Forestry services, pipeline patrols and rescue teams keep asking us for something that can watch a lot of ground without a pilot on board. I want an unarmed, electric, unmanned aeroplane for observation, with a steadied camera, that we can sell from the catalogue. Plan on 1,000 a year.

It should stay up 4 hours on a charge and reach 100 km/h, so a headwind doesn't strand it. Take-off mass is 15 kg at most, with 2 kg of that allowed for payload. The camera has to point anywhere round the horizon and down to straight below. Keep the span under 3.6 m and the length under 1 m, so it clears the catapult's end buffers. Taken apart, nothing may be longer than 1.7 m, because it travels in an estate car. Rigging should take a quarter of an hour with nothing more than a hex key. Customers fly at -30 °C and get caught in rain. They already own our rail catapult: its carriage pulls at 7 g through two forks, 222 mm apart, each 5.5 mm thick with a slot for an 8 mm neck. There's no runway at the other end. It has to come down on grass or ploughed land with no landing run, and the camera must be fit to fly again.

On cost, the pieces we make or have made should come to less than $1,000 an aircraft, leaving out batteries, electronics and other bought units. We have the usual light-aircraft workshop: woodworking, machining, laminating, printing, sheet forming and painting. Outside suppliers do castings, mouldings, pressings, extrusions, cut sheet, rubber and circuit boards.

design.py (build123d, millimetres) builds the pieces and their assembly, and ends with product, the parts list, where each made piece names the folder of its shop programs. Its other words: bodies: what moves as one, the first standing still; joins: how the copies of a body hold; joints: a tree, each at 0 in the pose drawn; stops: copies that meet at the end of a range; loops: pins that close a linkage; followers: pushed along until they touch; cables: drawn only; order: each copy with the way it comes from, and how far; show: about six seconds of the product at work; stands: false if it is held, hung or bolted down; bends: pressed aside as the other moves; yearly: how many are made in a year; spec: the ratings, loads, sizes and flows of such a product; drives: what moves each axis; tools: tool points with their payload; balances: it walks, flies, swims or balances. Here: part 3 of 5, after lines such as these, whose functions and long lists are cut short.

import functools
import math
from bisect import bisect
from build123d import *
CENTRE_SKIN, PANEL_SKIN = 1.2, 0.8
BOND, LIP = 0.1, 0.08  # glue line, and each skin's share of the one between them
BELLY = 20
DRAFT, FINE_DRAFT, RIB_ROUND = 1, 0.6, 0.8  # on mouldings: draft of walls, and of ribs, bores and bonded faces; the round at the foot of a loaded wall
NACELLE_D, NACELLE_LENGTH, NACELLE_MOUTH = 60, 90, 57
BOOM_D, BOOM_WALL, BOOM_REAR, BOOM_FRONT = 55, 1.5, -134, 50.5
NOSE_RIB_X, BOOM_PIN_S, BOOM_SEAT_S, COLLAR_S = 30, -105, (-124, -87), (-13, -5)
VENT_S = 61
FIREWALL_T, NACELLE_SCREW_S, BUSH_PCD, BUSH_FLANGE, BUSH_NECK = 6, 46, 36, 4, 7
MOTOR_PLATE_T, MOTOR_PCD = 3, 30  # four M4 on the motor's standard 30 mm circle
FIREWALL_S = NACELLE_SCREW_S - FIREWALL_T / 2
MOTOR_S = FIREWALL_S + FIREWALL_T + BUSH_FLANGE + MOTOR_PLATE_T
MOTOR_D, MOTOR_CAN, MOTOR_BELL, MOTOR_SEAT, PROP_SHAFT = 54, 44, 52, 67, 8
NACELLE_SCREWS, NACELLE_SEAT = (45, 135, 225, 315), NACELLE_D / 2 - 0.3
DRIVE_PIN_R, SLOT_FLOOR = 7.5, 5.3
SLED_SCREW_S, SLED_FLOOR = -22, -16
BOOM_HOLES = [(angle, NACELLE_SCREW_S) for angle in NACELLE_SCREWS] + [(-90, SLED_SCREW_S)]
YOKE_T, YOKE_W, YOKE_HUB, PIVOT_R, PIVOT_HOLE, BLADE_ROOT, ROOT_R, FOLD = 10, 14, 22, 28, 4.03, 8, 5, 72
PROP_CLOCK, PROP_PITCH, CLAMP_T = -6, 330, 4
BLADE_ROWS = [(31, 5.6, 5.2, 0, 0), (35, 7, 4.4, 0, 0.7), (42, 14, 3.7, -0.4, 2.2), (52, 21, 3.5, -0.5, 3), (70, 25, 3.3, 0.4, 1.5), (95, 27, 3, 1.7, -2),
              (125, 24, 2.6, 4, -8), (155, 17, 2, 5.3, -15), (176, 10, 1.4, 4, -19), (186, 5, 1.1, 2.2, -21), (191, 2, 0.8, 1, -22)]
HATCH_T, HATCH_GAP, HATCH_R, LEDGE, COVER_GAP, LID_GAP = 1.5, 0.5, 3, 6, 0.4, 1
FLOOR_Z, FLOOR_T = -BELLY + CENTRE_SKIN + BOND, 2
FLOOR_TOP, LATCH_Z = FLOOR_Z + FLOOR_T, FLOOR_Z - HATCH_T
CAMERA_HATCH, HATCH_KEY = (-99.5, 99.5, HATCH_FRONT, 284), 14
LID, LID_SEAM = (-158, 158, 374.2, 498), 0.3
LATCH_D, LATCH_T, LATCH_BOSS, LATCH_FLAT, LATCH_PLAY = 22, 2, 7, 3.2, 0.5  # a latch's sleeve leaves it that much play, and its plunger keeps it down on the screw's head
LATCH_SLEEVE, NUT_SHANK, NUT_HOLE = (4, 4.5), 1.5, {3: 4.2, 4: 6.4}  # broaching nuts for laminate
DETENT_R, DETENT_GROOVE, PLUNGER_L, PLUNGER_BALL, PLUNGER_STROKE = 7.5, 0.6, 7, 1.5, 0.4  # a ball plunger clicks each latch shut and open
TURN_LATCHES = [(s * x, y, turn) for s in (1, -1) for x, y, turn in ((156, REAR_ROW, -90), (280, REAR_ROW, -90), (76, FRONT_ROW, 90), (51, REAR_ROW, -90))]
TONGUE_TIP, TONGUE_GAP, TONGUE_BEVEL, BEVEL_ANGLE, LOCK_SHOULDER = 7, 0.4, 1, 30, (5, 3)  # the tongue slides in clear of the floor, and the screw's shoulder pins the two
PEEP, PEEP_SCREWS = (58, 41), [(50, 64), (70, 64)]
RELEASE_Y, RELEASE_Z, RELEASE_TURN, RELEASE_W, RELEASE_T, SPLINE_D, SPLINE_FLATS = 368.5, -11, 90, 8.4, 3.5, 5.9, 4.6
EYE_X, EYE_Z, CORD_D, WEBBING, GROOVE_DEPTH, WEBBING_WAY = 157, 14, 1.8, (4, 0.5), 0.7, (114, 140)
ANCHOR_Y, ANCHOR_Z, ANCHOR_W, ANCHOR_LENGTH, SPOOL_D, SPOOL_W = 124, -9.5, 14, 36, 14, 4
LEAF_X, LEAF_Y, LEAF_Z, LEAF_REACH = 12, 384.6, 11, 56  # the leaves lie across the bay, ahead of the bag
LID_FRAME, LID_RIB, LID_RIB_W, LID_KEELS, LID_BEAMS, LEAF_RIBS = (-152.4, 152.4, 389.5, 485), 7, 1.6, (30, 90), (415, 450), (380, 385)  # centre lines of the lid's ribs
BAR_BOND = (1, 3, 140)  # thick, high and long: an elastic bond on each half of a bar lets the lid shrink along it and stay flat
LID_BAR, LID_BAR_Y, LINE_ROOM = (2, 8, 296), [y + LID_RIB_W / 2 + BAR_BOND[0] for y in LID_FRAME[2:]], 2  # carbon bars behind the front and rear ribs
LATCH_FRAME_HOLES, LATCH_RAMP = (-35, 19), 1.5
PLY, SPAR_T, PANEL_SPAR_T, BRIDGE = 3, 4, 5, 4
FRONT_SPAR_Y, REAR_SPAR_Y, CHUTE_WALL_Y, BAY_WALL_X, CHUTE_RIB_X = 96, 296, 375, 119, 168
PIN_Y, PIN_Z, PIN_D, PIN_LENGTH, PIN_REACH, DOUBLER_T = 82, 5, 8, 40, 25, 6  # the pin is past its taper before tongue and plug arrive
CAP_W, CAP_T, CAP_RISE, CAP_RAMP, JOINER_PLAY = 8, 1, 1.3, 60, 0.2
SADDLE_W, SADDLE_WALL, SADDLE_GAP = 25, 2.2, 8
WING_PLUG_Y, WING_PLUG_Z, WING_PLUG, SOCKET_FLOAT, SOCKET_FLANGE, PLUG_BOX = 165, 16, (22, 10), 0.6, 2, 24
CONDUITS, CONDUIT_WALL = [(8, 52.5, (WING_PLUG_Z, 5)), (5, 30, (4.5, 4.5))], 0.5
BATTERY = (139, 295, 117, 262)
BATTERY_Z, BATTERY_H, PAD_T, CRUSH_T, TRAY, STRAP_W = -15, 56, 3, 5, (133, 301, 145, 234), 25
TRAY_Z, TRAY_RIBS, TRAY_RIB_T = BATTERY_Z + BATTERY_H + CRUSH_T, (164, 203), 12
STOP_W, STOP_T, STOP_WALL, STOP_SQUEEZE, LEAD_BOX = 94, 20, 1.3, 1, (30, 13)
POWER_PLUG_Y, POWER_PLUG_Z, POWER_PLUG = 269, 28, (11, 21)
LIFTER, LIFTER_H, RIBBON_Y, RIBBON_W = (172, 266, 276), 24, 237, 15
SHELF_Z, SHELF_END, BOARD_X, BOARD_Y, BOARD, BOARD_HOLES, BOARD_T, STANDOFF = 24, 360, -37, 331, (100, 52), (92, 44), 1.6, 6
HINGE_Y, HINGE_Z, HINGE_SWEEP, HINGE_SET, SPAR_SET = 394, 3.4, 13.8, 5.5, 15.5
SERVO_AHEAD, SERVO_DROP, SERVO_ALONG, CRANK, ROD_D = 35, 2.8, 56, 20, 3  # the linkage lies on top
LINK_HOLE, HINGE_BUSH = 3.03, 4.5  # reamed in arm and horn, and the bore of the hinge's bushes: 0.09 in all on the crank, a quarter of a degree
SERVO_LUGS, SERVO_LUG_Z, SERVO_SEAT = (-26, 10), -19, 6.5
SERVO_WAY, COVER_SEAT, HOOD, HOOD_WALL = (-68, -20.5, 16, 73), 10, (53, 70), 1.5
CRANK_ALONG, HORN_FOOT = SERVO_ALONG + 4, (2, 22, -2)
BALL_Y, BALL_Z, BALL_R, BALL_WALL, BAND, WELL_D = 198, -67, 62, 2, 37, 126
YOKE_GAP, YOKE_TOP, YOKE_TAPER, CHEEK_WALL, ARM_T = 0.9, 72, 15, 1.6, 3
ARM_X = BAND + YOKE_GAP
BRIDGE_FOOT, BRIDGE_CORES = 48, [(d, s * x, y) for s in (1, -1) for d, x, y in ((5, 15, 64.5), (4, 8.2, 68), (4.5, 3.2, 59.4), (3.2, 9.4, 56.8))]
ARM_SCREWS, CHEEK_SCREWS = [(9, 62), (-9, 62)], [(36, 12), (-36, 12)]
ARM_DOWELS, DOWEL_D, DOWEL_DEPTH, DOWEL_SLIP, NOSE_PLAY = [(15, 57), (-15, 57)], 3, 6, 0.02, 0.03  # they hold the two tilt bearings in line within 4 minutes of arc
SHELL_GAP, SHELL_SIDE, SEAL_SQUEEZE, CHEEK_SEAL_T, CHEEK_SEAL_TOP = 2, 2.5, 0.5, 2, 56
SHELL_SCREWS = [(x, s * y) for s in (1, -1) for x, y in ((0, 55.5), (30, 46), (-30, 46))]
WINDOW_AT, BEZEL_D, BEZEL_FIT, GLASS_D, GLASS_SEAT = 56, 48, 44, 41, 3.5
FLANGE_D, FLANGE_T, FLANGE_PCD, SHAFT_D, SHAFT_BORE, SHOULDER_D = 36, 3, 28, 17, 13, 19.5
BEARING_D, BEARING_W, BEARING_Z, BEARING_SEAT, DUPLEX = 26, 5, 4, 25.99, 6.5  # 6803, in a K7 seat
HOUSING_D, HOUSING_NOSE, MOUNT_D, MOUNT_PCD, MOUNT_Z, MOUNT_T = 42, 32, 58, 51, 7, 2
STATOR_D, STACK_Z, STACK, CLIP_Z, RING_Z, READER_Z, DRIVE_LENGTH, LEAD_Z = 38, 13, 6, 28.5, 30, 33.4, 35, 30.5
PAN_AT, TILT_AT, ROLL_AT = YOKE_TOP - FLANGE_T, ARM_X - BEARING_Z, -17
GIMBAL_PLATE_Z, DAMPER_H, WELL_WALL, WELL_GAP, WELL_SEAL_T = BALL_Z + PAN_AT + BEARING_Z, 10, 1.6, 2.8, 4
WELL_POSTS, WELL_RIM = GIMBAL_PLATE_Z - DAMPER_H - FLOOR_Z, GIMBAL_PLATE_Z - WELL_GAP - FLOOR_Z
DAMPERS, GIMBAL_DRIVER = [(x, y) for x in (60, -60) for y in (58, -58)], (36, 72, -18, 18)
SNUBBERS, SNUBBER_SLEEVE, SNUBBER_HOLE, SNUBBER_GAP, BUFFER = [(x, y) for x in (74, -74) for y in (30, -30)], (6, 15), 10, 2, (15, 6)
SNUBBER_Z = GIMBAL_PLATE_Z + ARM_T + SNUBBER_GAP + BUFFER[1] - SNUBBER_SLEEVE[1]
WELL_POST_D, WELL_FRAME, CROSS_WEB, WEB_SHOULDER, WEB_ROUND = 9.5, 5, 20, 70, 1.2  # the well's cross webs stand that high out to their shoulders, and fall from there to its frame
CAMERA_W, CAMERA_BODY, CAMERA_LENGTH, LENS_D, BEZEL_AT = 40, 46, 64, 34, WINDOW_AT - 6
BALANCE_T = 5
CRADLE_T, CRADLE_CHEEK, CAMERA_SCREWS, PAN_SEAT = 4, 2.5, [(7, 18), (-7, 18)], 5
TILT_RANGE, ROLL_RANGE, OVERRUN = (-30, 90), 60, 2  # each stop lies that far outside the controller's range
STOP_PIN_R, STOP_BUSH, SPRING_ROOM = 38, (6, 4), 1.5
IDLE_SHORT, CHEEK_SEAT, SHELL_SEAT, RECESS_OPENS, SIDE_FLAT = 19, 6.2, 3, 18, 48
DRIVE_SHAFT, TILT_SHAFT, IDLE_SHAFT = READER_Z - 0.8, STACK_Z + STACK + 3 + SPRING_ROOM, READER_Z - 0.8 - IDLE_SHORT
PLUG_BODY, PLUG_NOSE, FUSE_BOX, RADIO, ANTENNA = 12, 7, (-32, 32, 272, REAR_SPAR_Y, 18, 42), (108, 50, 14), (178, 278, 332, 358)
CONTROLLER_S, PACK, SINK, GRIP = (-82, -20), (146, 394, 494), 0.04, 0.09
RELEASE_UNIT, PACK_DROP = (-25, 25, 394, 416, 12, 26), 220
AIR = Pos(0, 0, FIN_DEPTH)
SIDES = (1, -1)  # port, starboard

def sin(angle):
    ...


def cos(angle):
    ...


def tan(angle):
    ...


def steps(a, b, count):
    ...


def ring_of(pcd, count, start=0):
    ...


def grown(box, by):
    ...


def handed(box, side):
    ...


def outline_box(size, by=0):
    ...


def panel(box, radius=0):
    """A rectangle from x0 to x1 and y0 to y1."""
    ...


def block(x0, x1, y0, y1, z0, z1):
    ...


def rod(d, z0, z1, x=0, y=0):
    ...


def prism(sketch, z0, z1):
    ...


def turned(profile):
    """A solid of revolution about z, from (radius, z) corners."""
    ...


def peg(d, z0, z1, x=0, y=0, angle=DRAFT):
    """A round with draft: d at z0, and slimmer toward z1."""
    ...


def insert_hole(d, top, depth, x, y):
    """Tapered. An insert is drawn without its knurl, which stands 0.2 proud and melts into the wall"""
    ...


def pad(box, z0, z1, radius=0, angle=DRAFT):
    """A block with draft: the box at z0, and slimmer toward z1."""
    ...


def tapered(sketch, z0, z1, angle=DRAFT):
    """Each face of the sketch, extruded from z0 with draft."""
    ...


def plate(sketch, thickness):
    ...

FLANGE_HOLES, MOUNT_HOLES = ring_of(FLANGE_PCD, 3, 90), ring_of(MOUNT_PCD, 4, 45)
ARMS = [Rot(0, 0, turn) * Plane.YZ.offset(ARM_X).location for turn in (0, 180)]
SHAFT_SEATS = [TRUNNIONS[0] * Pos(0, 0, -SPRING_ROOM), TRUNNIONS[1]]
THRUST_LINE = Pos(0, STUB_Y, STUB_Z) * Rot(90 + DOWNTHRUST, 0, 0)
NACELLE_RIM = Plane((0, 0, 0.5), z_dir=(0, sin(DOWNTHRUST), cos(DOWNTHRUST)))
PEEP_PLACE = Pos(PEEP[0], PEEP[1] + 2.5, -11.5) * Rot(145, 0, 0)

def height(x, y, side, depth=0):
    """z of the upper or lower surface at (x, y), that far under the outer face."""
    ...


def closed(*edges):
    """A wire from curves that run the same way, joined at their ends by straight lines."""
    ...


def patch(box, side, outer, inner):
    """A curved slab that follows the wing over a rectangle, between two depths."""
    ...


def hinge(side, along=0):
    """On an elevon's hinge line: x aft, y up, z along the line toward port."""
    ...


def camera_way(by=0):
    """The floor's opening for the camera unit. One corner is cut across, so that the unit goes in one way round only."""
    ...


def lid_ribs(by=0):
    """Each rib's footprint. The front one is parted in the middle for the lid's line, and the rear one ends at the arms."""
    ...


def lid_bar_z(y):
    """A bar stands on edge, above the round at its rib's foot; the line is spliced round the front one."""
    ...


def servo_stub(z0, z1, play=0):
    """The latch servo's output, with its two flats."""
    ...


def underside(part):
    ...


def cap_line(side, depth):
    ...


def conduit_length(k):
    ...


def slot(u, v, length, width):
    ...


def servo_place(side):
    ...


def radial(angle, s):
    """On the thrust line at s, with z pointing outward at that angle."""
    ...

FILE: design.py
def nacelle_bores():
    """From the boom's end, one widens aft and one forward."""
    seat, waist = BOOM_D / 2 + BOND, BOOM_FRONT + 2
    flare = [(NACELLE_MOUTH / 2 + (s - NACELLE_LENGTH) * tan(FINE_DRAFT), s) for s in (waist + 3, NACELLE_LENGTH + 1)]
    return peg(2 * seat, waist, -10, angle=-FINE_DRAFT), turned([(0, waist), (seat, waist), *flare, (0, NACELLE_LENGTH + 1)])


def nacelle_moulding():
    with BuildPart() as nacelle:
        add(turned([(0, -10), (NACELLE_D / 2, -10), (NACELLE_D / 2, NACELLE_LENGTH - 0.6), (NACELLE_D / 2 - 0.6, NACELLE_LENGTH), (0, NACELLE_LENGTH)]))
        add(list(nacelle_bores()), mode=Mode.SUBTRACT)
        split(bisect_by=NACELLE_RIM)
        add([radial(angle, NACELLE_SCREW_S) * rod(6.4, NACELLE_SEAT, 40) for angle in NACELLE_SCREWS], mode=Mode.SUBTRACT)
        with BuildSketch(radial(-90, VENT_S) * Pos(0, 0, 20)):
            Ellipse(4.5, 11)  # cooling air leaves here
        extrude(amount=15, mode=Mode.SUBTRACT)
    return nacelle.part


def make_nacelle():
    with BuildPart() as nacelle:
        add(nacelle_moulding())
        add([radial(angle, NACELLE_SCREW_S) * rod(3.4, 20, 40) for angle in NACELLE_SCREWS], mode=Mode.SUBTRACT)
    return nacelle.part


def make_nose_boom():
    with BuildPart() as boom:
        add(rod(BOOM_D, BOOM_REAR, BOOM_FRONT))
        add(rod(BOOM_D - 2 * BOOM_WALL, BOOM_REAR, BOOM_FRONT), mode=Mode.SUBTRACT)
        add([radial(angle, s) * rod(3.4, 20, 40) for angle, s in BOOM_HOLES] + [radial(90, BOOM_PIN_S) * rod(3.1, 20, 40)], mode=Mode.SUBTRACT)
    return boom.part


def make_boom_saddle():
    """A half tube over the boom, bonded between the nose ribs. It sets the thrust line, and its pin stops and clocks the boom."""
    (rear, front), bore, upward = BOOM_SEAT_S, BOOM_D / 2 + BOND, Rot(-90, 0, 0)
    with BuildPart() as saddle:
        with BuildSketch():
            Circle(bore + SADDLE_WALL)
            Trapezoid(2 * NOSE_RIB_X - BOND, 10, 90 - FINE_DRAFT, align=(Align.CENTER, Align.MIN))
        extrude(amount=BOOM_REAR)
        add(upward * pad((-40, 40, -front, -rear), 0, 40), mode=Mode.INTERSECT)
        add(upward * peg(7.5, bore - 2, BOOM_D / 2 + 6.5, 0, -BOOM_PIN_S))
        add([rod(2 * bore, BOOM_REAR, 0), upward * rod(3.1, 20, 40, 0, -BOOM_PIN_S)], mode=Mode.SUBTRACT)
    return saddle.part


def make_boom_collar():
    """The boom's second seat, bonded into the stub's mouth."""
    inside, outside, waist = (BOOM_D + BOND) / 2, NACELLE_D / 2 - CENTRE_SKIN - BOND, sum(COLLAR_S) / 2
    with BuildPart() as collar:
        for end in COLLAR_S:
            add(peg(2 * outside, waist, end))
            add(peg(2 * inside, waist, end, angle=-DRAFT), mode=Mode.SUBTRACT)
    return collar.part


FIREWALL_R = BOOM_D / 2 - BOOM_WALL - 0.1
FIREWALL_RIM = BOOM_FRONT - FIREWALL_S  # stops on the boom's end, with the screw holes in line
FIREWALL_PROFILE = [(10.5, 0), (FIREWALL_R - 0.5, 0), (FIREWALL_R, 0.5), (FIREWALL_R, FIREWALL_RIM), (27, FIREWALL_RIM), (27, FIREWALL_RIM + 1), (24.3, FIREWALL_RIM + 1), (24.3, FIREWALL_T), (10.5, FIREWALL_T)]


def make_firewall():
    with BuildPart() as wall:
        add(turned(FIREWALL_PROFILE))
        add([rod(BUSH_NECK, -1, 10, x, y) for x, y in ring_of(BUSH_PCD, 4)], mode=Mode.SUBTRACT)
        add([radial(angle, FIREWALL_T / 2) * rod(3, 5, 30) for angle in NACELLE_SCREWS], mode=Mode.SUBTRACT)
    return wall.part


def make_motor_plate():
    with BuildSketch() as outline:
        Circle(24)
        Circle(9, mode=Mode.SUBTRACT)
        with Locations(*ring_of(MOTOR_PCD, 4, 45)):
            Circle(2.25, mode=Mode.SUBTRACT)
        with Locations(*ring_of(BUSH_PCD, 4)):
            Circle(1.5, mode=Mode.SUBTRACT)  # M3
    return plate(outline.sketch, MOTOR_PLATE_T)


def make_controller_sled():
    with BuildPart() as sled:
        add(rod(2 * FIREWALL_R - 0.2, -85, SLED_SCREW_S + 8))
        add(block(-30, 30, SLED_FLOOR, 30, -100, 0), mode=Mode.SUBTRACT)
        add([block(x, x + 9, -30, SLED_FLOOR - 2, -100, 0) for x in (-14, 5)], mode=Mode.SUBTRACT)
        add([block(*sorted((s * 18, s * 30)), -30, 0, -100, 0) for s in SIDES], mode=Mode.SUBTRACT)
        add([radial(-90, SLED_SCREW_S) * cut for cut in (rod(4, FIREWALL_R - 7, 30), rod(6, FIREWALL_R - 0.5, 30))], mode=Mode.SUBTRACT)
    return sled.part


def yoke_outline():
    with BuildSketch() as outline:
        Circle(YOKE_HUB / 2)
        RectangleRounded(2 * (PIVOT_R + ROOT_R), YOKE_W, 1.5)
        fillet([v for v in outline.vertices() if abs(v.X) < YOKE_HUB / 2 and abs(v.Y) > 1], 5)
    return outline.sketch


def yoke_slots():
    return [panel(handed((PIVOT_R - SLOT_FLOOR, PIVOT_R + 12, -BLADE_ROOT / 2 - BOND, BLADE_ROOT / 2 + BOND), s), 1.6) for s in SIDES]


def make_propeller_yoke():
    with BuildPart() as yoke:
        extrude(yoke_outline(), amount=YOKE_T)
        add([prism(gap, -1, 20)[0] for gap in yoke_slots()], mode=Mode.SUBTRACT)
        add([rod(PROP_SHAFT, -1, 20), rod(3.1, -1, 20, DRIVE_PIN_R, 0)], mode=Mode.SUBTRACT)
        add([Pos(s * PIVOT_R, 0, YOKE_T / 2) * Rot(90, 0, 0) * rod(PIVOT_HOLE, -20, 20) for s in SIDES], mode=Mode.SUBTRACT)
    return yoke.part


CLAMP_PROFILE = [(4.1, 0), (10.5, 0), (10.5, CLAMP_T - 1.5), (9, CLAMP_T), (4.1, CLAMP_T)]


def make_propeller_washer():
    with BuildPart() as washer:
        add(turned(CLAMP_PROFILE))
    return washer.part


def make_forward_camera_mount():
    base = (PEEP_SCREWS[0][0] - 5, PEEP_SCREWS[1][0] + 5, PEEP_SCREWS[0][1] - 5, PEEP_SCREWS[0][1] + 5)
    with BuildPart() as mount:
        add(patch(base, -1, CENTRE_SKIN + 0.02, 4) & prism(panel(base, 2), -40, 0)[0])
        add(prism(panel(grown(base, -0.5), 2), -BELLY + 3, -BELLY + 9))
        add(block(PEEP[0] - 10, PEEP[0] + 10, PEEP[1] + 9, base[3] - 1, -BELLY + 8, 2))
        add(PEEP_PLACE * block(-7.1, 7.1, -7.1, 7.1, -18, 10), mode=Mode.SUBTRACT)
        add([rod(1.7, -30, -BELLY + 8, x, y) for x, y in PEEP_SCREWS], mode=Mode.SUBTRACT)
    return mount.part


# ================================================================ camera ball
def envelope(depth, higher=0):
    """The outside of the yoke: a sphere that runs up into a cone."""
    r, top = BALL_R - depth, YOKE_TOP - depth + higher
    shoulder = r * cos(YOKE_TAPER), r * sin(YOKE_TAPER)
    with BuildPart() as body:
        with BuildSketch(Plane.YZ):
            with BuildLine():
                ThreePointArc((0, -r), (r, 0), shoulder)
                Polyline(shoulder, (shoulder[0] - (top - shoulder[1]) * tan(YOKE_TAPER), top), (0, top), (0, -r))
            make_face()
        revolve(axis=Axis.Z)
    return body.part


def ball(radius):
    return Solid.make_sphere(radius, Plane.YZ)


def bridge_hollow():
    """Under the bridge's 2 mm wall, round the seat of the pan shaft, the wire ways and a block for each arm's screws and dowels."""
    with BuildPart() as hollow:
        add(envelope(BALL_WALL) & pad((2.2 - ARM_X, ARM_X - 2.2, -70, 70), BRIDGE_FOOT - 1, YOKE_TOP))
        add([peg(FLANGE_D + 4.5, YOKE_TOP, PAN_AT - 2.2), peg(SHAFT_BORE + 3.4, YOKE_TOP, BALL_R + 1.1), pad((-50, 50, -3.7, 3.7), YOKE_TOP, BALL_R + 1.1)], mode=Mode.SUBTRACT)
        add([peg(7, PAN_AT, PAN_AT - PAN_SEAT, x, y) for x, y in FLANGE_HOLES], mode=Mode.SUBTRACT)
        add([pad(handed((ARM_X - DOWEL_DEPTH - 3.1, ARM_X, -19, 19), s), YOKE_TOP, ARM_DOWELS[0][1] - 3.4, 2) for s in SIDES], mode=Mode.SUBTRACT)
    return hollow.part


def bridge_side_holes(arm):
    """For the inserts, pilots for the dowels, and to core out the block round them."""
    holes = [(4, *spot) for spot in ARM_SCREWS] + [(DOWEL_D - 0.5, *spot) for spot in ARM_DOWELS]
    return [arm * rod(d, -DOWEL_DEPTH, 1, x, y) for d, x, y in holes] + [arm * peg(d, 0, -DOWEL_DEPTH, x, y) for d, x, y in BRIDGE_CORES]


def bridge_moulding():
    with BuildPart() as bridge:
        add(envelope(0) & block(-ARM_X, ARM_X, -70, 70, BRIDGE_FOOT, YOKE_TOP + 1))
        for cut in (bridge_hollow(), ball(BALL_R + 1), rod(FLANGE_D + 0.3, PAN_AT, 80)):
            add(cut, mode=Mode.SUBTRACT)
        add([rod(3.4, 50, 80, x, y) for x, y in FLANGE_HOLES], mode=Mode.SUBTRACT)  # screwed to the pan drive from below
        add([pad((-50, 50, -2, 2), BALL_R + 2.5, 80, 0, -DRAFT), peg(SHAFT_BORE, BALL_R + 2.5, 80, angle=-DRAFT)], mode=Mode.SUBTRACT)  # wire ways to the cheeks, filled with sealant once wired
        add([cut for arm in ARMS for cut in bridge_side_holes(arm)], mode=Mode.SUBTRACT)
    return bridge.part


def make_yoke_bridge():
    with BuildPart() as bridge:
        add(bridge_moulding())
        add([arm * rod(DOWEL_D, -DOWEL_DEPTH, 1, x, y) for arm in ARMS for x, y in ARM_DOWELS], mode=Mode.SUBTRACT)
    return bridge.part


def arm_outline():
    with BuildSketch() as outline:
        Circle(43.5)
        Polygon((-39.5, 18), (39.5, 18), (15, YOKE_TOP - 2.5), (-15, YOKE_TOP - 2.5), align=None)
    return outline.sketch


def make_yoke_arm():
    """The housing's seat is bored, and the dowel holes reamed, in one set-up."""
    with BuildSketch() as outline:
        add(arm_outline())
        add(panel((-2.5, 2.5, BALL_R + 1, 80), 1), mode=Mode.SUBTRACT)
        Circle(HOUSING_NOSE / 2, mode=Mode.SUBTRACT)
        with Locations(*ARM_DOWELS):
            Circle((DOWEL_D + DOWEL_SLIP) / 2, mode=Mode.SUBTRACT)
        with Locations(*ARM_SCREWS):
            Circle(1.7, mode=Mode.SUBTRACT)
        with Locations(*MOUNT_HOLES):
            Circle(1.5, mode=Mode.SUBTRACT)  # M3
        with Locations(*CHEEK_SCREWS):
            Circle(1, mode=Mode.SUBTRACT)  # M2
        with Locations((0, -STOP_PIN_R)):
            Circle(1.5, mode=Mode.SUBTRACT)  # for the tilt stop's pin
    return plate(outline.sketch, ARM_T)


def make_cheek_seal():
    """Closed-cell foam round an arm's edge, up to where the bridge takes over. The cheek's sloping wall squeezes it, and shuts the drive's room."""
    r, x = BALL_R - CHEEK_WALL, ARM_X + 0.5
    flank = [(math.sqrt((r / cos(YOKE_TAPER) - z * tan(YOKE_TAPER)) ** 2 - x ** 2), z) for z in steps(r * sin(YOKE_TAPER), CHEEK_SEAL_TOP, 4)]
    other = [(-y, z) for y, z in flank]
    with BuildSketch() as outline:
        with BuildLine():
            ThreePointArc(other[0], (0, -math.sqrt(r ** 2 - x ** 2)), flank[0])
            Spline(flank)
            Line(flank[-1], other[-1])
            Spline(other[::-1])
        make_face()
        add(arm_outline(), mode=Mode.SUBTRACT)
    return plate(outline.sketch, CHEEK_SEAL_T)


def cheek_body(depth):
    """Its top falls outward, for draft."""
    with BuildPart() as body:
        add(envelope(depth, higher=2))
        split(bisect_by=Plane((ARM_X, 0, YOKE_TOP - depth), z_dir=(sin(DRAFT), 0, cos(DRAFT))), keep=Keep.BOTTOM)
    return body.part


def cheek_holes():
    return [ARMS[0] * cut for x, y in CHEEK_SCREWS for cut in (rod(2.4, ARM_T, 25, x, y), peg(4.2, CHEEK_SEAT, 25, x, y, -FINE_DRAFT))]


def make_cheek():
    with BuildPart() as cheek:
        add(cheek_body(0))
        add(cheek_body(CHEEK_WALL), mode=Mode.SUBTRACT)
        add([(ARMS[0] * peg(7, ARM_T, 25, x, y, -DRAFT)) & envelope(CHEEK_WALL / 2) for x, y in CHEEK_SCREWS])
        add([block(-70, ARM_X, -70, 70, -70, 80), *cheek_holes()], mode=Mode.SUBTRACT)
    return cheek.part


def drawn_out(x, y, width):
    """From a screw that closes the ball, out through its wall."""
    return slot(0, 0, 20 + width, width).moved(Pos(x, y + math.copysign(10, y)) * Rot(0, 0, 90))


def ball_band(side, top, boss):
    """The front (1) or rear (-1) half of the band round the ball; z along the line of sight, x along the tilt axis. Its rim is thickened for the seal."""
    inside, solid, ledge = BALL_R - BALL_WALL, ball(BALL_R - 1), BAND - SHELL_SIDE - 0.4
    with BuildPart() as rim:
        add(solid & pad((-ledge, ledge, -70, 70), 0, side * 24, 0, -FINE_DRAFT))
        add(peg(2 * (inside - SHELL_GAP), 0, side * 24, angle=DRAFT), mode=Mode.SUBTRACT)
    with BuildPart() as band:
        add(ball(BALL_R) & pad((-BAND, BAND, -70, 70), 0, side * top, 0, FINE_DRAFT))
        add(ball(inside), mode=Mode.SUBTRACT)
        add(rim.part)
        add([tapered(drawn_out(x, y, boss), 0, side * 40, -FINE_DRAFT)[0] & solid for x, y in SHELL_SCREWS])
    return band.part


def make_ball_rear_shell():
    """It carries the roll drive, and the two sides are bonded into it."""
    solid, inside, seat = ball(BALL_R - 1), ball(BALL_R - BALL_WALL), ROLL_AT - MOUNT_Z - MOUNT_T
    with BuildPart() as shell:
        add(ball_band(-1, BALL_R + 1, 6))
        add([peg(7.4, seat, -70, x, y, -FINE_DRAFT) & solid for x, y in ring_of(MOUNT_PCD, 4)])
        for d, top, spots in ((4, seat, ring_of(MOUNT_PCD, 4)), (3, 0, SHELL_SCREWS)):  # holes for inserts, cored on down to the wall
            add([insert_hole(d, top, 4.5, x, y) for x, y in spots], mode=Mode.SUBTRACT)
            add([peg(d - 0.4, top, -70, x, y, FINE_DRAFT) & inside for x, y in spots], mode=Mode.SUBTRACT)
        add(solid.cut(ball(BALL_R - BALL_WALL - SHELL_GAP - 0.3)) & block(-70, 70, -70, 70, -SHELL_GAP, 1), mode=Mode.SUBTRACT)  # rebate for the seal
    return shell.part


def ball_side_hollows(side):
    """The seat of a trunnion's flange, and the groove whose ends stop the tilt."""
    return [SHAFT_SEATS[SIDES.index(side)] * peg(FLANGE_D + 0.3, 0, 10, angle=-FINE_DRAFT), stop_track(side, 3.6, 2.8)]


def stop_track(side, width, depth):
    track = CenterArc((0, 0), STOP_PIN_R, 180 - TILT_RANGE[1] - OVERRUN, TILT_RANGE[1] - TILT_RANGE[0] + 2 * OVERRUN)
    with BuildPart() as swept:
        with BuildSketch(Plane.YZ.offset(side * BAND)):
            SlotArc(track, width)
        extrude(amount=-side * depth)
    return swept.part


def ball_side(side):
    """A disc with a trunnion's seat. A mandrel through both seats holds them in line while they are bonded into the rear shell."""
    trunnion, faces = SHAFT_SEATS[SIDES.index(side)], sorted((side * (BAND - SHELL_SIDE), side * BAND))
    ridge, hollows = stop_track(side, 7.2, 4.6), ball_side_hollows(side)
    with BuildPart() as disc:
        add(ball(BALL_R - BALL_WALL - SHELL_GAP) & block(*faces, -70, 70, -SIDE_FLAT, 70))
        add(ball(BALL_R - BALL_WALL - BOND) & block(*faces, -70, 70, -SIDE_FLAT, -SHELL_GAP))
        add([trunnion * peg(FLANGE_D + 5, 3, -3.1), ridge])
        add(hollows + [trunnion * rod(4, -4, 1, x, y) for x, y in FLANGE_HOLES], mode=Mode.SUBTRACT)
        if side < 0:
            add(trunnion * rod(SHAFT_BORE, -4, 1), mode=Mode.SUBTRACT)  # the wires come in through the idle trunnion; the other side is shut
    return disc.part


def make_ball_tilt_side():
    return ball_side(1)


def make_ball_idle_side():
    return ball_side(-1)


def shell_recesses():
    """For the screws' heads; each is opened outward where it leaves the wall."""
    return [cut for x, y in SHELL_SCREWS for cut in (peg(4.2, SHELL_SEAT, 50, x, y, -FINE_DRAFT), tapered(drawn_out(x, y, 4.7), RECESS_OPENS, 50, -FINE_DRAFT)[0])]


def make_ball_front_shell():
    boss = BEZEL_D / 2 + 1.8
    with BuildPart() as shell:
        add(ball_band(1, WINDOW_AT, 7.4))
        add(turned([(0, BEZEL_AT), (boss, BEZEL_AT), (boss + 0.1, BEZEL_AT + 3), (boss + 1.6, BEZEL_AT + 3.9), (boss, WINDOW_AT - 0.5), (0, WINDOW_AT - 0.5)]))  # the window's boss, with a gusset to the wall
        add([peg(BEZEL_FIT + 0.2, WINDOW_AT, 40, angle=-FINE_DRAFT), rod(BEZEL_D + 0.4, WINDOW_AT - 1.5, 70)], mode=Mode.SUBTRACT)
        add([rod(2.6, -1, 5, x, y) for x, y in SHELL_SCREWS] + shell_recesses(), mode=Mode.SUBTRACT)  # ISO 273 coarse
    return shell.part

def make_shell_seal():
    """One closed bead, formed in place on the rear shell: over both sides and across the band. The front shell squeezes it by a fifth."""
    with BuildPart() as bead:
        add(ball(BALL_R - BALL_WALL + SEAL_SQUEEZE) & block(-BAND, BAND, -70, 70, -SHELL_GAP, 70))
        add(block(SHELL_SIDE - BAND, BAND - SHELL_SIDE, -70, 70, SEAL_SQUEEZE, 70), mode=Mode.SUBTRACT)
        add(ball(BALL_R - BALL_WALL - SHELL_GAP), mode=Mode.SUBTRACT)
    return bead.part


def make_camera_cradle():
    """Screwed to the roll shaft from the front; the camera is screwed in from the sides. The lug meets a bush on the housing at each end of the roll."""
    half = 90 - ROLL_RANGE - OVERRUN - math.degrees(math.asin(STOP_BUSH[0] / MOUNT_PCD))
    inside = CAMERA_W / 2 + BOND
    with BuildPart() as cradle:
        with BuildSketch():
            Circle(FLANGE_D / 2 + 1)
            Rectangle(24, 2 * (inside + CRADLE_CHEEK))
        extrude(amount=CRADLE_T)
        add([block(-12, 12, *sorted((s * inside, s * (inside + CRADLE_CHEEK))), 0, CRADLE_T + CAMERA_SCREWS[0][1] + 5) for s in SIDES])
        with BuildSketch(Plane.XY.offset(CRADLE_T)):
            Polygon((0, 0), (30 * sin(half), 30 * cos(half)), (-30 * sin(half), 30 * cos(half)), align=None)
            Circle(27, mode=Mode.INTERSECT)
            Circle(FLANGE_D / 2 + 1.5, mode=Mode.SUBTRACT)
        extrude(amount=-CRADLE_T - 4.5)
        add([rod(SHAFT_BORE, -1, 10), *[cut for x, y in FLANGE_HOLES for cut in (rod(3.4, -1, 10, x, -y), rod(6.4, CRADLE_T / 2, CRADLE_T + 1, x, -y))]], mode=Mode.SUBTRACT)
        add([Pos(x, 0, CRADLE_T + z) * Rot(90, 0, 0) * rod(3.4, -30, 30) for x, z in CAMERA_SCREWS], mode=Mode.SUBTRACT)
    return cradle.part


BEZEL_PROFILE = [(BEZEL_FIT / 2, 0), (BEZEL_FIT / 2, 4.5), (BEZEL_D / 2, 4.5), (BEZEL_D / 2, 6.1), (BEZEL_D / 2 - 0.4, 6.5), (GLASS_D / 2 + 0.5, 6.5),
                 (GLASS_D / 2 + 0.5, GLASS_SEAT), (GLASS_D / 2 - 2.5, GLASS_SEAT), (GLASS_D / 2 - 2.5, 0)]


def make_window_bezel():
    with BuildPart() as bezel:
        add(turned(BEZEL_PROFILE))
    return bezel.part


def make_balance_ring():
    """42 g round the lens, against the roll drive behind the camera: the ball balances on its tilt axis within 2 N mm."""
    with BuildSketch() as outline:
        Circle((BEZEL_D + 5) / 2)
        Circle(LENS_D / 2 + 2, mode=Mode.SUBTRACT)
    return plate(outline.sketch, BALANCE_T)


def shaft_profile(length):
    bore, r = SHAFT_BORE / 2, SHAFT_D / 2
    groove = [(r, CLIP_Z), (r - 0.4, CLIP_Z), (r - 0.4, CLIP_Z + 1.1), (r, CLIP_Z + 1.1)] * (length > CLIP_Z)  # DIN 471 circlip 17
    shoulder = [(r, FLANGE_T)] if length == TILT_SHAFT else [(SHOULDER_D / 2, FLANGE_T), (SHOULDER_D / 2, BEARING_Z), (r, BEARING_Z)]  # on the tilt shaft a wave spring takes its place
    return [(bore, 0), (FLANGE_D / 2 - 0.3, 0), (FLANGE_D / 2, 0.3), (FLANGE_D / 2, FLANGE_T), *shoulder, *groove, (r, length - 0.4), (r - 0.4, length), (bore, length)]


def drive_shaft(length):
    with BuildPart() as shaft:
        add(turned(shaft_profile(length)))
        if length == DRIVE_SHAFT:  # tapped M3: the pan and roll drives are built and tested as units, and screwed on from the other side
            add([rod(3, -1, FLANGE_T, x, y) for x, y in FLANGE_HOLES], mode=Mode.SUBTRACT)
        else:
            add([Pos(x, y, 0) * turned([(0, -1), (1.7, -1), (1.7, FLANGE_T - 1.7), (3.4, FLANGE_T), (0, FLANGE_T)]) for x, y in FLANGE_HOLES], mode=Mode.SUBTRACT)
    return shaft.part


def make_drive_shaft():
    return drive_shaft(DRIVE_SHAFT)


def make_tilt_shaft():
    return drive_shaft(TILT_SHAFT)


def make_idle_shaft():
    return drive_shaft(IDLE_SHAFT)


def housing_profile(bores):
    """bores: the diameter and end of each step behind the first bearing's shoulder."""
    length, seat, z = bores[-1][1], BEARING_Z + BEARING_W, BEARING_Z + BEARING_W + 1
    inside = [(BEARING_SEAT / 2 + 0.3, BEARING_Z), (BEARING_SEAT / 2, BEARING_Z + 0.3), (BEARING_SEAT / 2, seat), (11.5, seat), (11.5, z)]
    for d, end in bores:
        inside, z = inside + [(d / 2, z), (d / 2, end)], end
    nose = (HOUSING_NOSE - NOSE_PLAY) / 2
    outside = [(nose - 0.3, BEARING_Z), (nose, BEARING_Z + 0.3), (nose, MOUNT_Z), (MOUNT_D / 2, MOUNT_Z), (MOUNT_D / 2, MOUNT_Z + MOUNT_T),
               (HOUSING_D / 2, MOUNT_Z + MOUNT_T), (HOUSING_D / 2, length - 0.3), (HOUSING_D / 2 - 0.3, length)]
    return outside + inside[::-1]


DRIVE_BORES = [(BEARING_SEAT, BEARING_Z + 2 * BEARING_W + 1), (STATOR_D - 2, STACK_Z + DUPLEX), (STATOR_D + 0.05, READER_Z), (STATOR_D + 1, DRIVE_LENGTH)]
TILT_BORES = [(STATOR_D - 2, STACK_Z), (STATOR_D + 0.05, STACK_Z + STACK)]
IDLE_BORES = [(STATOR_D - 2, READER_Z - IDLE_SHORT), (STATOR_D + 1, DRIVE_LENGTH - IDLE_SHORT)]


def housing(bores):
    with BuildPart() as cup:
        add(turned(housing_profile(bores)))
        add([rod(3.4, 0, 20, x, y) for x, y in MOUNT_HOLES], mode=Mode.SUBTRACT)
        if bores == DRIVE_BORES:
            add(radial(0, LEAD_Z) * rod(4, 15, 25), mode=Mode.SUBTRACT)  # the motor's leads leave here
    return cup.part


def make_drive_housing():
    return housing(DRIVE_BORES)


def make_tilt_housing():
    return housing(TILT_BORES)


def make_idle_housing():
    return housing(IDLE_BORES)


def make_gimbal_plate():
    with BuildSketch() as outline:
        Circle(WELL_D / 2 + 5)
        for x, y in DAMPERS[:2]:
            SlotCenterPoint((0, 0), (x, y), 14)
        for x, y in SNUBBERS[:2]:
            SlotCenterPoint((0, 0), (x, y), SNUBBER_HOLE + 9)
        add(panel((GIMBAL_DRIVER[0], GIMBAL_DRIVER[1] + 2, GIMBAL_DRIVER[2] - 2, GIMBAL_DRIVER[3] + 2), 3))
        Circle(HOUSING_NOSE / 2 + BOND, mode=Mode.SUBTRACT)
        with Locations(*MOUNT_HOLES):
            Circle(1.5, mode=Mode.SUBTRACT)  # M3
        with Locations(*DAMPERS):
            Circle(1.7, mode=Mode.SUBTRACT)
        with Locations(*SNUBBERS):
            Circle(SNUBBER_HOLE / 2, mode=Mode.SUBTRACT)
    return plate(outline.sketch, ARM_T)


def make_camera_well():
    """The dark collar in the camera hatch, with the posts for dampers and snubbers. Its frame stiffens the hatch out to the latches, and locates and keys it in the floor."""
    def footed(d, top, x, y):
        with BuildPart() as post:
            add([peg(d, 0, top, x, y), rod(d + 4 * RIB_ROUND, 0, WELL_WALL, x, y)])
            fillet(post.edges().filter_by(GeomType.CIRCLE).group_by(Axis.Z)[1].sort_by(SortBy.RADIUS)[0], RIB_ROUND)
        return post.part

    reach, rows = CAMERA_HATCH[1] - LEDGE - 1, [0, *[y for _, y in SNUBBERS[:2]]]
    posts = [(x, y, WELL_POSTS) for x, y in DAMPERS] + [(x, y, SNUBBER_Z - FLOOR_Z) for x, y in SNUBBERS]
    ribs = [(x - 1, x + 1, *sorted((0, y - BALL_Y + 11 * sin(turn)))) for x, y, turn in TURN_LATCHES if abs(x) < CAMERA_HATCH[1]]
    frame = [Pos(0, -BALL_Y) * camera_way(-inset) for inset in (0.3, 2.5)]
    with BuildPart() as webbed:  # in a landing three cross webs carry the snubbers' pull to collar and frame
        add([pad((*CAMERA_HATCH[:2], y - 1, y + 1), 0, CROSS_WEB, 0, FINE_DRAFT) for y in rows])
        with BuildSketch(Plane.XZ):
            Polygon(*[(s * x, z) for s in SIDES for x, z in ((reach, 0), (reach, WELL_FRAME), (WEB_SHOULDER, CROSS_WEB))[::s]], align=None)
        extrude(amount=reach, both=True, mode=Mode.INTERSECT)
        add([peg(WELL_D + 2 * WELL_WALL, 0, WELL_RIM, angle=FINE_DRAFT), *[peg(WELL_POST_D, 0, SNUBBER_Z - FLOOR_Z, x, y) for x, y in SNUBBERS]])
        fillet([edge for edge in webbed.edges(Select.NEW) if edge.bounding_box().size.Z > WELL_FRAME], WEB_ROUND)
        with BuildSketch():
            Circle(WELL_D / 2 + 7)
            with Locations(*DAMPERS):
                Circle(12)
            add([panel((-reach, reach, y - 10, y + 10)) for y in rows])
        extrude(amount=WELL_WALL)
        fillet(webbed.edges(Select.NEW).group_by(Axis.Z)[-1], RIB_ROUND)
    with BuildPart() as well:
        add(tapered(frame[0], 0, WELL_FRAME))
        add(tapered(frame[1], 0, WELL_FRAME, -DRAFT), mode=Mode.SUBTRACT)
        add([webbed.part, *[pad(rib, 0, WELL_FRAME) for rib in ribs]])
        add([footed(WELL_POST_D, WELL_POSTS, x, y) for x, y in DAMPERS])  # each post is webbed to the collar, and cored from below
        add([Rot(0, 0, math.degrees(math.atan2(y, x))) * pad((0, math.hypot(x, y), -1, 1), 0, WELL_POSTS - 1, 0, FINE_DRAFT) for x, y in DAMPERS])
        add([cut for x, y, top in posts for cut in (insert_hole(4, top, 6, x, y), peg(5.5, 0, top - 7.5, x, y))], mode=Mode.SUBTRACT)
        add(peg(WELL_D, 0, WELL_RIM, angle=FINE_DRAFT), mode=Mode.SUBTRACT)
    return well.part


def make_well_seal():
    """Foam, squeezed by 30% between the well's rim and the gimbal plate."""
    with BuildSketch() as outline:
        Circle(WELL_D / 2 + 4)
        Circle(WELL_D / 2 - 1, mode=Mode.SUBTRACT)
    return plate(outline.sketch, WELL_SEAL_T)


def make_power_board():
    with BuildSketch() as outline:
        RectangleRounded(*BOARD, 3)
        with GridLocations(*BOARD_HOLES, 2, 2):
            Circle(1.6, mode=Mode.SUBTRACT)
    return plate(outline.sketch, BOARD_T)


# ================================================================ standard parts
def socket_screw(d, length, head, key):
    """head: the corners of its profile, from the shank outward and up."""
    top = head[-1][1]
    with BuildPart() as screw:
        add(turned([(0, -length), (0.38 * d, -length), (d / 2, 0.12 * d - length), *head, (0, top)]))
        with BuildSketch(Plane.XY.offset(top)):
            RegularPolygon(key / 2, 6, major_radius=False)
        extrude(amount=-0.4 * d, mode=Mode.SUBTRACT)
    return screw.part


def button_screw(d, length):  # ISO 7380
    return socket_screw(d, length, [(r * d, z * d) for r, z in ((0.5, 0), (0.95, 0), (0.95, 0.08), (0.87, 0.22), (0.66, 0.42), (0.42, 0.55))], 0.63 * d)


def cap_screw(d, length):  # ISO 4762
    r = {2: 1.9, 3: 2.75, 4: 3.5}[d]
    return socket_screw(d, length, [(d / 2, 0), (r, 0), (r, 0.9 * d), (r - 0.08 * d, d)], min(d - 0.5, 3))


def countersunk_screw(length):  # ISO 10642 M3
    return socket_screw(3, length, [(1.5, -1.86), (3.36, 0)], 2)


def tapping_screw(length):  # 2.2 mm, for plastics
    with BuildPart() as screw:
        add(turned([(0, -length), (0.2, -length), (1.1, 1.76 - length), (1.1, 0), (2.1, 0), (2.1, 1.06), (1.4, 1.83), (0, 1.83)]))
        add([Rot(0, 0, turn) * block(-1.1, 1.1, -0.25, 0.25, 0.9, 2) for turn in (0, 90)], mode=Mode.SUBTRACT)
    return screw.part


def lock_nut(d):  # ISO 10511
    flats, hexagon, high = {3: (5.5, 2.4, 4), 4: (7, 3.2, 5), 5: (8, 4.7, 6.2), 8: (13, 6.8, 9.2)}[d]
    with BuildPart() as nut:
        with BuildSketch():
            RegularPolygon(flats / 2, 6, major_radius=False)
        extrude(amount=hexagon)
        add(turned([(0, hexagon), (0.47 * flats, hexagon), (0.4 * flats, high), (0, high)]))
        Hole(d / 2)
    return nut.part


def bored(bore, *stages, eased=(), by=0.3):
    """A turned ring; each stage is a diameter with its two ends. The edges of the eased diameters are chamfered."""
    with BuildPart() as ring:
        add([rod(*stage) for stage in stages])
        if bore:
            Hole(bore / 2)
        for d in eased:
            chamfer([edge for edge in ring.edges().filter_by(GeomType.CIRCLE) if abs(2 * edge.radius - d) < 0.01], by)
    return ring.part


def broaching_nut(d, body, high):
    """Its knurled shank cuts itself into a drilled hole in laminate."""
    return bored(d, (NUT_HOLE[d] + 0.04, -NUT_SHANK, 0), (body, 0, high))


def make_plunger_body():  # M3 x 7; the ball stands out toward +z
    with BuildPart() as body:
        add(turned([(0, -PLUNGER_L), (1.26, -PLUNGER_L), (1.5, 0.24 - PLUNGER_L), (1.5, -0.24), (1.26, 0), (0.72, 0), (0.72, -0.09), (0.8, -0.09), (0.8, -4.3), (0, -4.3)]))
        add(block(-2, 2, -0.2, 0.2, -PLUNGER_L, 0.5 - PLUNGER_L), mode=Mode.SUBTRACT)
    return body.part


def make_plunger_ball():
    with BuildPart() as ball:
        with Locations((0, 0, PLUNGER_STROKE - PLUNGER_BALL / 2)):
            Sphere(PLUNGER_BALL / 2)
    return ball.part


def make_blade_bolt():  # shoulder screw 4 x 14, M3
    return socket_screw(3, YOKE_W + 7, [(1.5, -YOKE_W - 1), (1.1, -YOKE_W - 1), (1.1, -YOKE_W), (2, -YOKE_W), (2, 0), (3.5, 0), (3.5, 2.7), (3.2, 3)], 2)


def make_wing_lock_screw():  # shoulder screw 5 x 3, M4, with a low head
    d, length = LOCK_SHOULDER
    return socket_screw(4, length + 5, [(2, -length), (d / 2, -length), (d / 2, 0), (4.5, 0), (4.5, 1.2), (3.5, 2.2)], 2.5)


def make_bridle_spool():
    with BuildPart() as spool:
        add(rod(SPOOL_D, 0, SPOOL_W))
        with Locations((0, 0, SPOOL_W / 2)):
            Torus(SPOOL_D / 2 - 0.4, 1.4, mode=Mode.SUBTRACT)
        Hole(2.55)
    return spool.part


def make_incidence_pin():  # its tapered nose finds the hole from 2 aside
    with BuildPart() as pin:
        add(turned([(0, 0), (PIN_D / 2 - 2, 0), (PIN_D / 2, 5), (PIN_D / 2, PIN_LENGTH - 0.5), (PIN_D / 2 - 0.5, PIN_LENGTH), (0, PIN_LENGTH)]))
    return pin.part


def dowel(d, length):  # ISO 2338
    with BuildPart() as pin:
        add(rod(d, 0, length))
        chamfer(pin.edges().filter_by(GeomType.CIRCLE), d / 10)
    return pin.part


def make_circlip():  # DIN 471, 17 x 1
    with BuildSketch() as flat:
        with Locations((0, 0.45)):
            Circle(9.95)
        add(panel((-5, 5, -11, -6), 1.2))
        Circle(8.1, mode=Mode.SUBTRACT)
        add(panel((-1.65, 1.65, -12, 0)), mode=Mode.SUBTRACT)
        with Locations((3.35, -9.4), (-3.35, -9.4)):
            Circle(0.85, mode=Mode.SUBTRACT)
    return plate(flat.sketch, 1)


def make_eye_bolt():  # M4
    with BuildPart() as eye:
        add([rod(4, -11, 0), rod(10, 0, 4)])
        with Locations(Pos(0, 0, 10) * Rot(0, 90, 0)):
            Torus(6.5, 2)
    return eye.part


# ================================================================ bought units
def casing(box, z0, z1, radius=2, holes=()):
    with BuildPart() as case:
        add(prism(panel(box, radius), z0, z1))
        for cut in holes:
            add(cut, mode=Mode.SUBTRACT)
    return case.part


def wound_teeth(hub, outer, z0, z1, width):
    with BuildPart() as coils:
        with BuildSketch(Plane.XY.offset(z0)):
            Circle(hub / 2 + 1)
            with PolarLocations((hub + outer) / 4, 12):
                RectangleRounded((outer - hub) / 2, width, width / 3)
            Circle(hub / 2, mode=Mode.SUBTRACT)
        extrude(amount=z1 - z0)
    return coils.part


def make_motor_base():
    with BuildPart() as base:
        with BuildSketch():
            for turn in (45, -45):
                SlotOverall(MOTOR_PCD + 12, 10, rotation=turn)
            Circle(13)
        extrude(amount=7)
        add(rod(18, 0, MOTOR_CAN - 1))
        add([rod(PROP_SHAFT + 0.1, 3, MOTOR_CAN), *[rod(4, -1, 8, x, y) for x, y in ring_of(MOTOR_PCD, 4, 45)]], mode=Mode.SUBTRACT)
    return base.part


def make_motor_windings():
    return wound_teeth(18, MOTOR_D - 10, 9, MOTOR_CAN - 1, 5.5)


def make_motor_can():
    return bored(MOTOR_D - 9, (MOTOR_D, 8, MOTOR_CAN))


def make_motor_bell():
    with BuildPart() as bell:
        add(turned([(PROP_SHAFT / 2, MOTOR_CAN), (MOTOR_D / 2 - 1, MOTOR_CAN), (MOTOR_D / 2 - 1, MOTOR_CAN + 1.5), (MOTOR_D / 2 - 5, MOTOR_BELL - 3), (13, MOTOR_BELL), (PROP_SHAFT / 2, MOTOR_BELL)]))
        with BuildSketch():
            with PolarLocations(18.5, 6):
                Trapezoid(13, 9, 65, rotation=90)  # cooling air comes in here
            fillet(vertices(), 1.5)
        extrude(amount=MOTOR_SEAT, mode=Mode.SUBTRACT)
    return bell.part


def make_motor_hub():
    with BuildPart() as hub:
        add(turned([(PROP_SHAFT / 2, MOTOR_BELL), (13, MOTOR_BELL), (13, MOTOR_BELL + 3), (7.5, MOTOR_SEAT - 7), (10, MOTOR_SEAT - 3), (10, MOTOR_SEAT), (PROP_SHAFT / 2, MOTOR_SEAT)]))
        add(rod(3, MOTOR_SEAT, MOTOR_SEAT + 5, DRIVE_PIN_R, 0))
    return hub.part


SHAFT_END = MOTOR_SEAT + YOKE_T + CLAMP_T + 11


def make_motor_shaft():
    return bored(0, (PROP_SHAFT, 3.5, SHAFT_END))


def make_blade():
    """x outward from its pivot, y along the pivot, z forward."""
    radii, sections = [row[0] for row in BLADE_ROWS], []
    size, spine = (Edge.make_spline([(row[0], *row[k:k + 2]) for row in BLADE_ROWS], parameters=radii).geom_adaptor() for k in (1, 3))
    for radius in steps(radii[0], radii[-1], 40):
        (_, chord, thick), (_, bow, rake) = size.Value(radius).Coord(), spine.Value(radius).Coord()
        twist = math.atan2(PROP_PITCH, math.tau * radius)
        centre = radius - PIVOT_R, bow, rake
        points = [Vector(0, chord / 2 * cos(a), thick / 2 * sin(a) * (1 + 0.4 * cos(a))).rotate(Axis.X, math.degrees(twist)) + centre for a in steps(0, 360, 12)[:-1]]
        sections.append(Wire([Edge.make_spline(points, periodic=True, parameters=list(range(13)))]))
    with BuildPart() as blade:
        add(Solid.make_loft(sections))
        add(Rot(90, 0, 0) * bored(0, (2 * ROOT_R, BOND - BLADE_ROOT / 2, BLADE_ROOT / 2 - BOND), eased=[2 * ROOT_R], by=0.8))
        with BuildSketch(Plane.XZ):  # heels that stop it open and folded
            add([panel((-SLOT_FLOOR, 0, 0.5, 4.8)), Rot(0, 0, FOLD) * panel((-SLOT_FLOOR, 0, -4.8, -0.5))])
        extrude(amount=2.4, both=True)
        add(Rot(90, 0, 0) * rod(PIVOT_HOLE, -10, 10), mode=Mode.SUBTRACT)
    return blade.part


def make_motor_bush():
    """Drawn free: its sleeve lets the screw squeeze the flange by a tenth."""
    return bored(4.5, (11, -1.1 * BUSH_FLANGE, 0), (BUSH_NECK, 0, FIREWALL_T / 2 - 0.2))


def make_motor_controller():
    with BuildPart() as controller:
        add(block(-17, 17, SLED_FLOOR, SLED_FLOOR + 17, *CONTROLLER_S))
        add([block(x - 1.25, x + 1.25, SLED_FLOOR + 12, 10, -100, 0) for x in steps(-12, 12, 6)], mode=Mode.SUBTRACT)
    return controller.part


def make_servo_case():
    with BuildPart() as case:
        add(prism(panel((-23, 7, -5, 5), 1), -35.5, 0))
        add(block(SERVO_LUGS[0] - 3.5, SERVO_LUGS[1] + 3.5, -1, 1, SERVO_LUG_Z - 8, SERVO_LUG_Z + 8))
        add([rod(6, -4.1, 1), *[Pos(x, 0, SERVO_LUG_Z) * Rot(90, 0, 0) * rod(2.4, -2, 2) for x in SERVO_LUGS]], mode=Mode.SUBTRACT)
    return case.part


def make_servo_arm():
    with BuildPart() as arm:
        add(rod(SPLINE_D, -4, 4))
        with BuildSketch(Plane.XY.offset(CRANK_ALONG - SERVO_ALONG)):
            Circle(4.2)
            Polygon((-4, 0), (4, 0), (3, CRANK), (-3, CRANK), align=None)
            with Locations((0, CRANK)):
                Circle(3.5)
                Circle(LINK_HOLE / 2, mode=Mode.SUBTRACT)
        extrude(amount=1, both=True)
    return arm.part


def make_latch_spline():
    with BuildPart() as spline:
        add([rod(SPLINE_D, -4, 0.3), servo_stub(0, 4)])
        add(rod(2, -2, 5), mode=Mode.SUBTRACT)
    return spline.part


def panel_socket(size, pad=0):
    """z = 0 at the mouth, flush with the wall; the flange is bonded behind the wall, or to a pad there."""
    with BuildPart() as socket:
        add(prism(panel(outline_box(size)), -PLUG_BODY, 0) + prism(panel(outline_box(size, 2 + bool(pad)), 1), -PLY - pad - SOCKET_FLANGE, -PLY - pad))
        add(prism(panel(outline_box(size, -1), 2), -PLUG_NOSE, 0), mode=Mode.SUBTRACT)
    return socket.part


def plug(size, gap=0, blind=False):
    with BuildPart() as half:
        add(prism(panel(outline_box(size, (0 if blind else GRIP / 2) - 1), 2), 0.5 - PLUG_NOSE, gap) + prism(panel(outline_box(size), 0 if blind else 2), gap, gap + PLUG_BODY))
        if blind:
            chamfer(underside(half.part).edges(), 1)  # it draws the floating socket into line
    return half.part


def make_battery():
    half = (BATTERY[1] - BATTERY[0]) / 2
    with BuildPart() as pack:
        add(block(-half, half, *BATTERY[2:], BATTERY_Z, BATTERY_Z + BATTERY_H))
        fillet(pack.edges(), 3)
        add(block(-LEAD_BOX[0] / 2, LEAD_BOX[0] / 2, BATTERY[3], BATTERY[3] + LEAD_BOX[1], POWER_PLUG_Z - 9, POWER_PLUG_Z + 9))  # where the leads leave
    return pack.part


def make_battery_strap():
    half = (BATTERY[1] - BATTERY[0]) / 2
    with BuildPart() as strap:
        with BuildSketch(Plane.XZ):
            add(panel(grown((-half, half, BATTERY_Z, TRAY_Z + PLY), 1.2), 2.2))
            add(panel((-half, half, BATTERY_Z, TRAY_Z + PLY), 1), mode=Mode.SUBTRACT)
        extrude(amount=STRAP_W / 2, both=True)
    return strap.part


def make_lifting_ribbon():
    half = (BATTERY[1] - BATTERY[0]) / 2
    with BuildPart() as ribbon:
        with BuildSketch(Plane.XZ):
            add(panel((-half - 0.8, half + 0.8, BATTERY_Z - 2, BATTERY_Z + 40), 3.8))
            add([panel((-half, half, BATTERY_Z - 1.2, BATTERY_Z + 50), 3), panel((-2 * half, 2 * half, BATTERY_Z + 34, BATTERY_Z + 50))], mode=Mode.SUBTRACT)
        extrude(amount=RIBBON_W / 2, both=True)
    return ribbon.part


def make_parachute():
    """The bag is closed by its own stows, and fills the bay down between the lid's ribs."""
    half, front, rear = PACK
    spots = steps(front, rear, 8)
    with BuildPart() as bag:
        with BuildSketch(Plane.YZ):
            add(Face(closed(*[Edge.make_spline([(y, side * min(side * height(x, y, side, depth) for x in (0, half))) for y in spots]) for side, depth in ((-1, HATCH_T + 0.02), (1, CENTRE_SKIN + 1))])))
        extrude(amount=half, both=True)
        for groove in (*lid_ribs(1.5), (-LID_KEELS[0], LID_KEELS[0], LID_FRAME[2], LID_BEAMS[0])):  # over the ribs, and the lid's line
            add(block(*groove, -40, height(half, groove[3], -1, LID_RIB + 0.3)), mode=Mode.SUBTRACT)
        add(block(*LID[:2], LID_FRAME[3], LID[3], -40, lid_bar_z(LID_BAR_Y[1]) + LID_BAR[1] + 0.5), mode=Mode.SUBTRACT)
        add(block(*RELEASE_UNIT[:2], front - 1, *RELEASE_UNIT[3:5], 50), mode=Mode.SUBTRACT)  # pocket for the canopy release
    return bag.part


def make_lid_bar():
    return plate(panel((-LID_BAR[2] / 2, LID_BAR[2] / 2, 0, LID_BAR[0])), LID_BAR[1])


def make_bar_bond():
    return plate(panel((-BAR_BOND[2] / 2, BAR_BOND[2] / 2, -BAR_BOND[0], 0)), BAR_BOND[1])


def conduit(k):
    return bored(CONDUITS[k][0] - 2 * CONDUIT_WALL, (CONDUITS[k][0], 0, conduit_length(k)))


def spar_cap(side):
    """A straight strip, which bends to the skin."""
    return plate(Face(closed(cap_line(side, 0), cap_line(side, CAP_T))), CAP_W)


def make_forward_camera():
    with BuildPart() as camera:
        add([block(-7, 7, -7, 7, -18, -7), rod(7, -7, 2)])
    return camera.part


def make_forward_window():
    """Inside the skin, over the forward camera's hole: it keeps the rain out."""
    with BuildPart() as window:
        add(patch(grown((PEEP[0], PEEP[0], PEEP[1], PEEP[1]), 7), -1, CENTRE_SKIN + 0.03, CENTRE_SKIN + 0.28) & rod(13, -40, 0, *PEEP))
    return window.part


def make_light():
    with BuildPart() as light:
        with BuildSketch():
            SlotOverall(22, 12)
        extrude(amount=4)
        with BuildSketch():
            SlotOverall(18, 8)
        extrude(amount=-3)
        fillet(underside(light.part).edges(), 1.8)
    return light.part


def make_camera():
    with BuildPart() as camera:
        add(prism(panel(outline_box((CAMERA_W, CAMERA_W)), 6), 0, CAMERA_BODY))
        add(rod(LENS_D, CAMERA_BODY, CAMERA_LENGTH))
        add([rod(LENS_D - 6, CAMERA_LENGTH - 2, 80), *[Pos(x, s * CAMERA_W / 2, z) * Rot(90, 0, 0) * rod(3, -7, 7) for s in SIDES for x, z in CAMERA_SCREWS]], mode=Mode.SUBTRACT)
    return camera.part


STACK_AT = STACK_Z - BEARING_Z - BEARING_W  # from the face of the rotor's hub


def make_torque_stator():
    return bored(STATOR_D - 3, (STATOR_D, STACK_AT, STACK_AT + STACK), eased=[STATOR_D])

def make_torque_windings():
    return bored(25.5, (STATOR_D - 3, STACK_AT - 2.5, STACK_AT + STACK + 2.5))


def make_torque_rotor():
    return bored(SHAFT_D + 0.04, (SHOULDER_D, 0, STACK_AT + STACK + 3), (24.7, STACK_AT, STACK_AT + STACK))


def shaft_liner(length):
    """The wires slide on it where they pass a hollow shaft."""
    return bored(SHAFT_BORE - 2, (SHAFT_BORE - BOND, 0, length), eased=[SHAFT_BORE - 2], by=0.5)


def make_damper():
    """A hollow silicone barrel. Four of them carry 2 kg at 16 Hz, and the 0.95 kg that hangs on them in the 1.35 kg unit at 23; with the well's seal that stays under half of the propeller's speed in the cruise."""
    with BuildPart() as damper:
        add([rod(10, 0, DAMPER_H), rod(3, -4, 0)])
        with Locations((0, 0, DAMPER_H / 2)):
            Torus(3.8, 3.2)
        add(rod(3, DAMPER_H - 4, DAMPER_H), mode=Mode.SUBTRACT)
    return damper.part


# ================================================================ where the pieces stand
def copies(piece, places):
    return [place * piece for place in places]


def spread(frame, spots, z=0, turn=Rot(0, 0, 0)):
    return [frame * Pos(x, y, z) * turn for x, y in spots]


def mirrored(x, y):
    return [(s * x, y) for s in SIDES]


def rib_places(x, thickness=PLY):
    return [AIR * Plane.YZ.offset(x if s > 0 else -x - thickness).location for s in SIDES]


def spar_place(y, thickness, side=1):
    return AIR * Plane((0, y + thickness * (side > 0), 0), (side, 0, 0), (0, -side, 0)).location


def panel_spar_places(width):
    return [AIR * hinge(s) * Pos(s * width / 2 - SPAR_SET, -HINGE_Z, 0) * Rot(0, -90 * s, 0) for s in SIDES]


def spanwise(x, y, z):
    """On both sides, with z pointing outboard."""
    return [AIR * Plane((s * x, y, z), (0, s, 0), (s, 0, 0)).location for s in SIDES]


def on_hinge(side, along, aft=0, up=0):
    """y up and z outboard."""
    return AIR * hinge(side, along) * Pos(aft, up, 0) * Rot(0, 90 - 90 * side, 0)


DOWN, AFT = Rot(180, 0, 0), Rot(-90, 0, 0)
NOSE = AIR * THRUST_LINE
MOTOR = NOSE * Pos(0, 0, MOTOR_S)
ROTOR = MOTOR * Rot(0, 0, PROP_CLOCK)
PIVOTS = [ROTOR * Rot(0, 0, turn) * Pos(PIVOT_R, 0, MOTOR_SEAT + YOKE_T / 2) for turn in (0, 180)]
BUSHES = spread(NOSE, ring_of(BUSH_PCD, 4), FIREWALL_S)
SLED_SCREW = NOSE * radial(-90, SLED_SCREW_S)
SERVOS = [AIR * servo_place(s) for s in SIDES]
RODS = [AIR * hinge(s, CRANK_ALONG) * Pos(-SERVO_AHEAD, CRANK - SERVO_DROP, 0) * Rot(0, 0, math.degrees(math.atan2(SERVO_DROP, SERVO_AHEAD))) * Rot(90 - 90 * s, 0, 0) for s in SIDES]
SERVO_SCREWS = [servo * Pos(x, 0, SERVO_LUG_Z) * Rot(-90 * s, 0, 0) * Pos(0, 0, COVER_SEAT) for s, servo in zip(SIDES, SERVOS) for x in SERVO_LUGS]
LATCH_SERVO = AIR * Plane((0, RELEASE_Y, RELEASE_Z), (1, 0, 0), (0, 0, -1)).location
LEAVES = [AIR * Plane((s * LEAF_X, LEAF_Y, LEAF_Z), (0, 0, -1), (s, 0, 0)).location for s in SIDES]
LATCH_FRAME_SEATS = spread(AIR, [(x, CHUTE_WALL_Y) for x in LATCH_FRAME_HOLES], RELEASE_Z - SERVO_LUG_Z, AFT)
EYES = spread(AIR, mirrored(EYE_X, CHUTE_WALL_Y + PLY), EYE_Z, AFT)
SPOOLS = [place * DOWN for place in spanwise(BAY_WALL_X - ANCHOR_W, ANCHOR_Y, ANCHOR_Z)]
LATCHES = [AIR * Pos(x, y, LATCH_Z - LATCH_PLAY) * Rot(0, 0, turn) for x, y, turn in TURN_LATCHES]
SLEEVE_END = LATCH_PLAY + HATCH_T + FLOOR_T - NUT_SHANK - LATCH_SLEEVE[1]  # a latch's screw clamps its sleeve on the nut, and the latch turns under the head
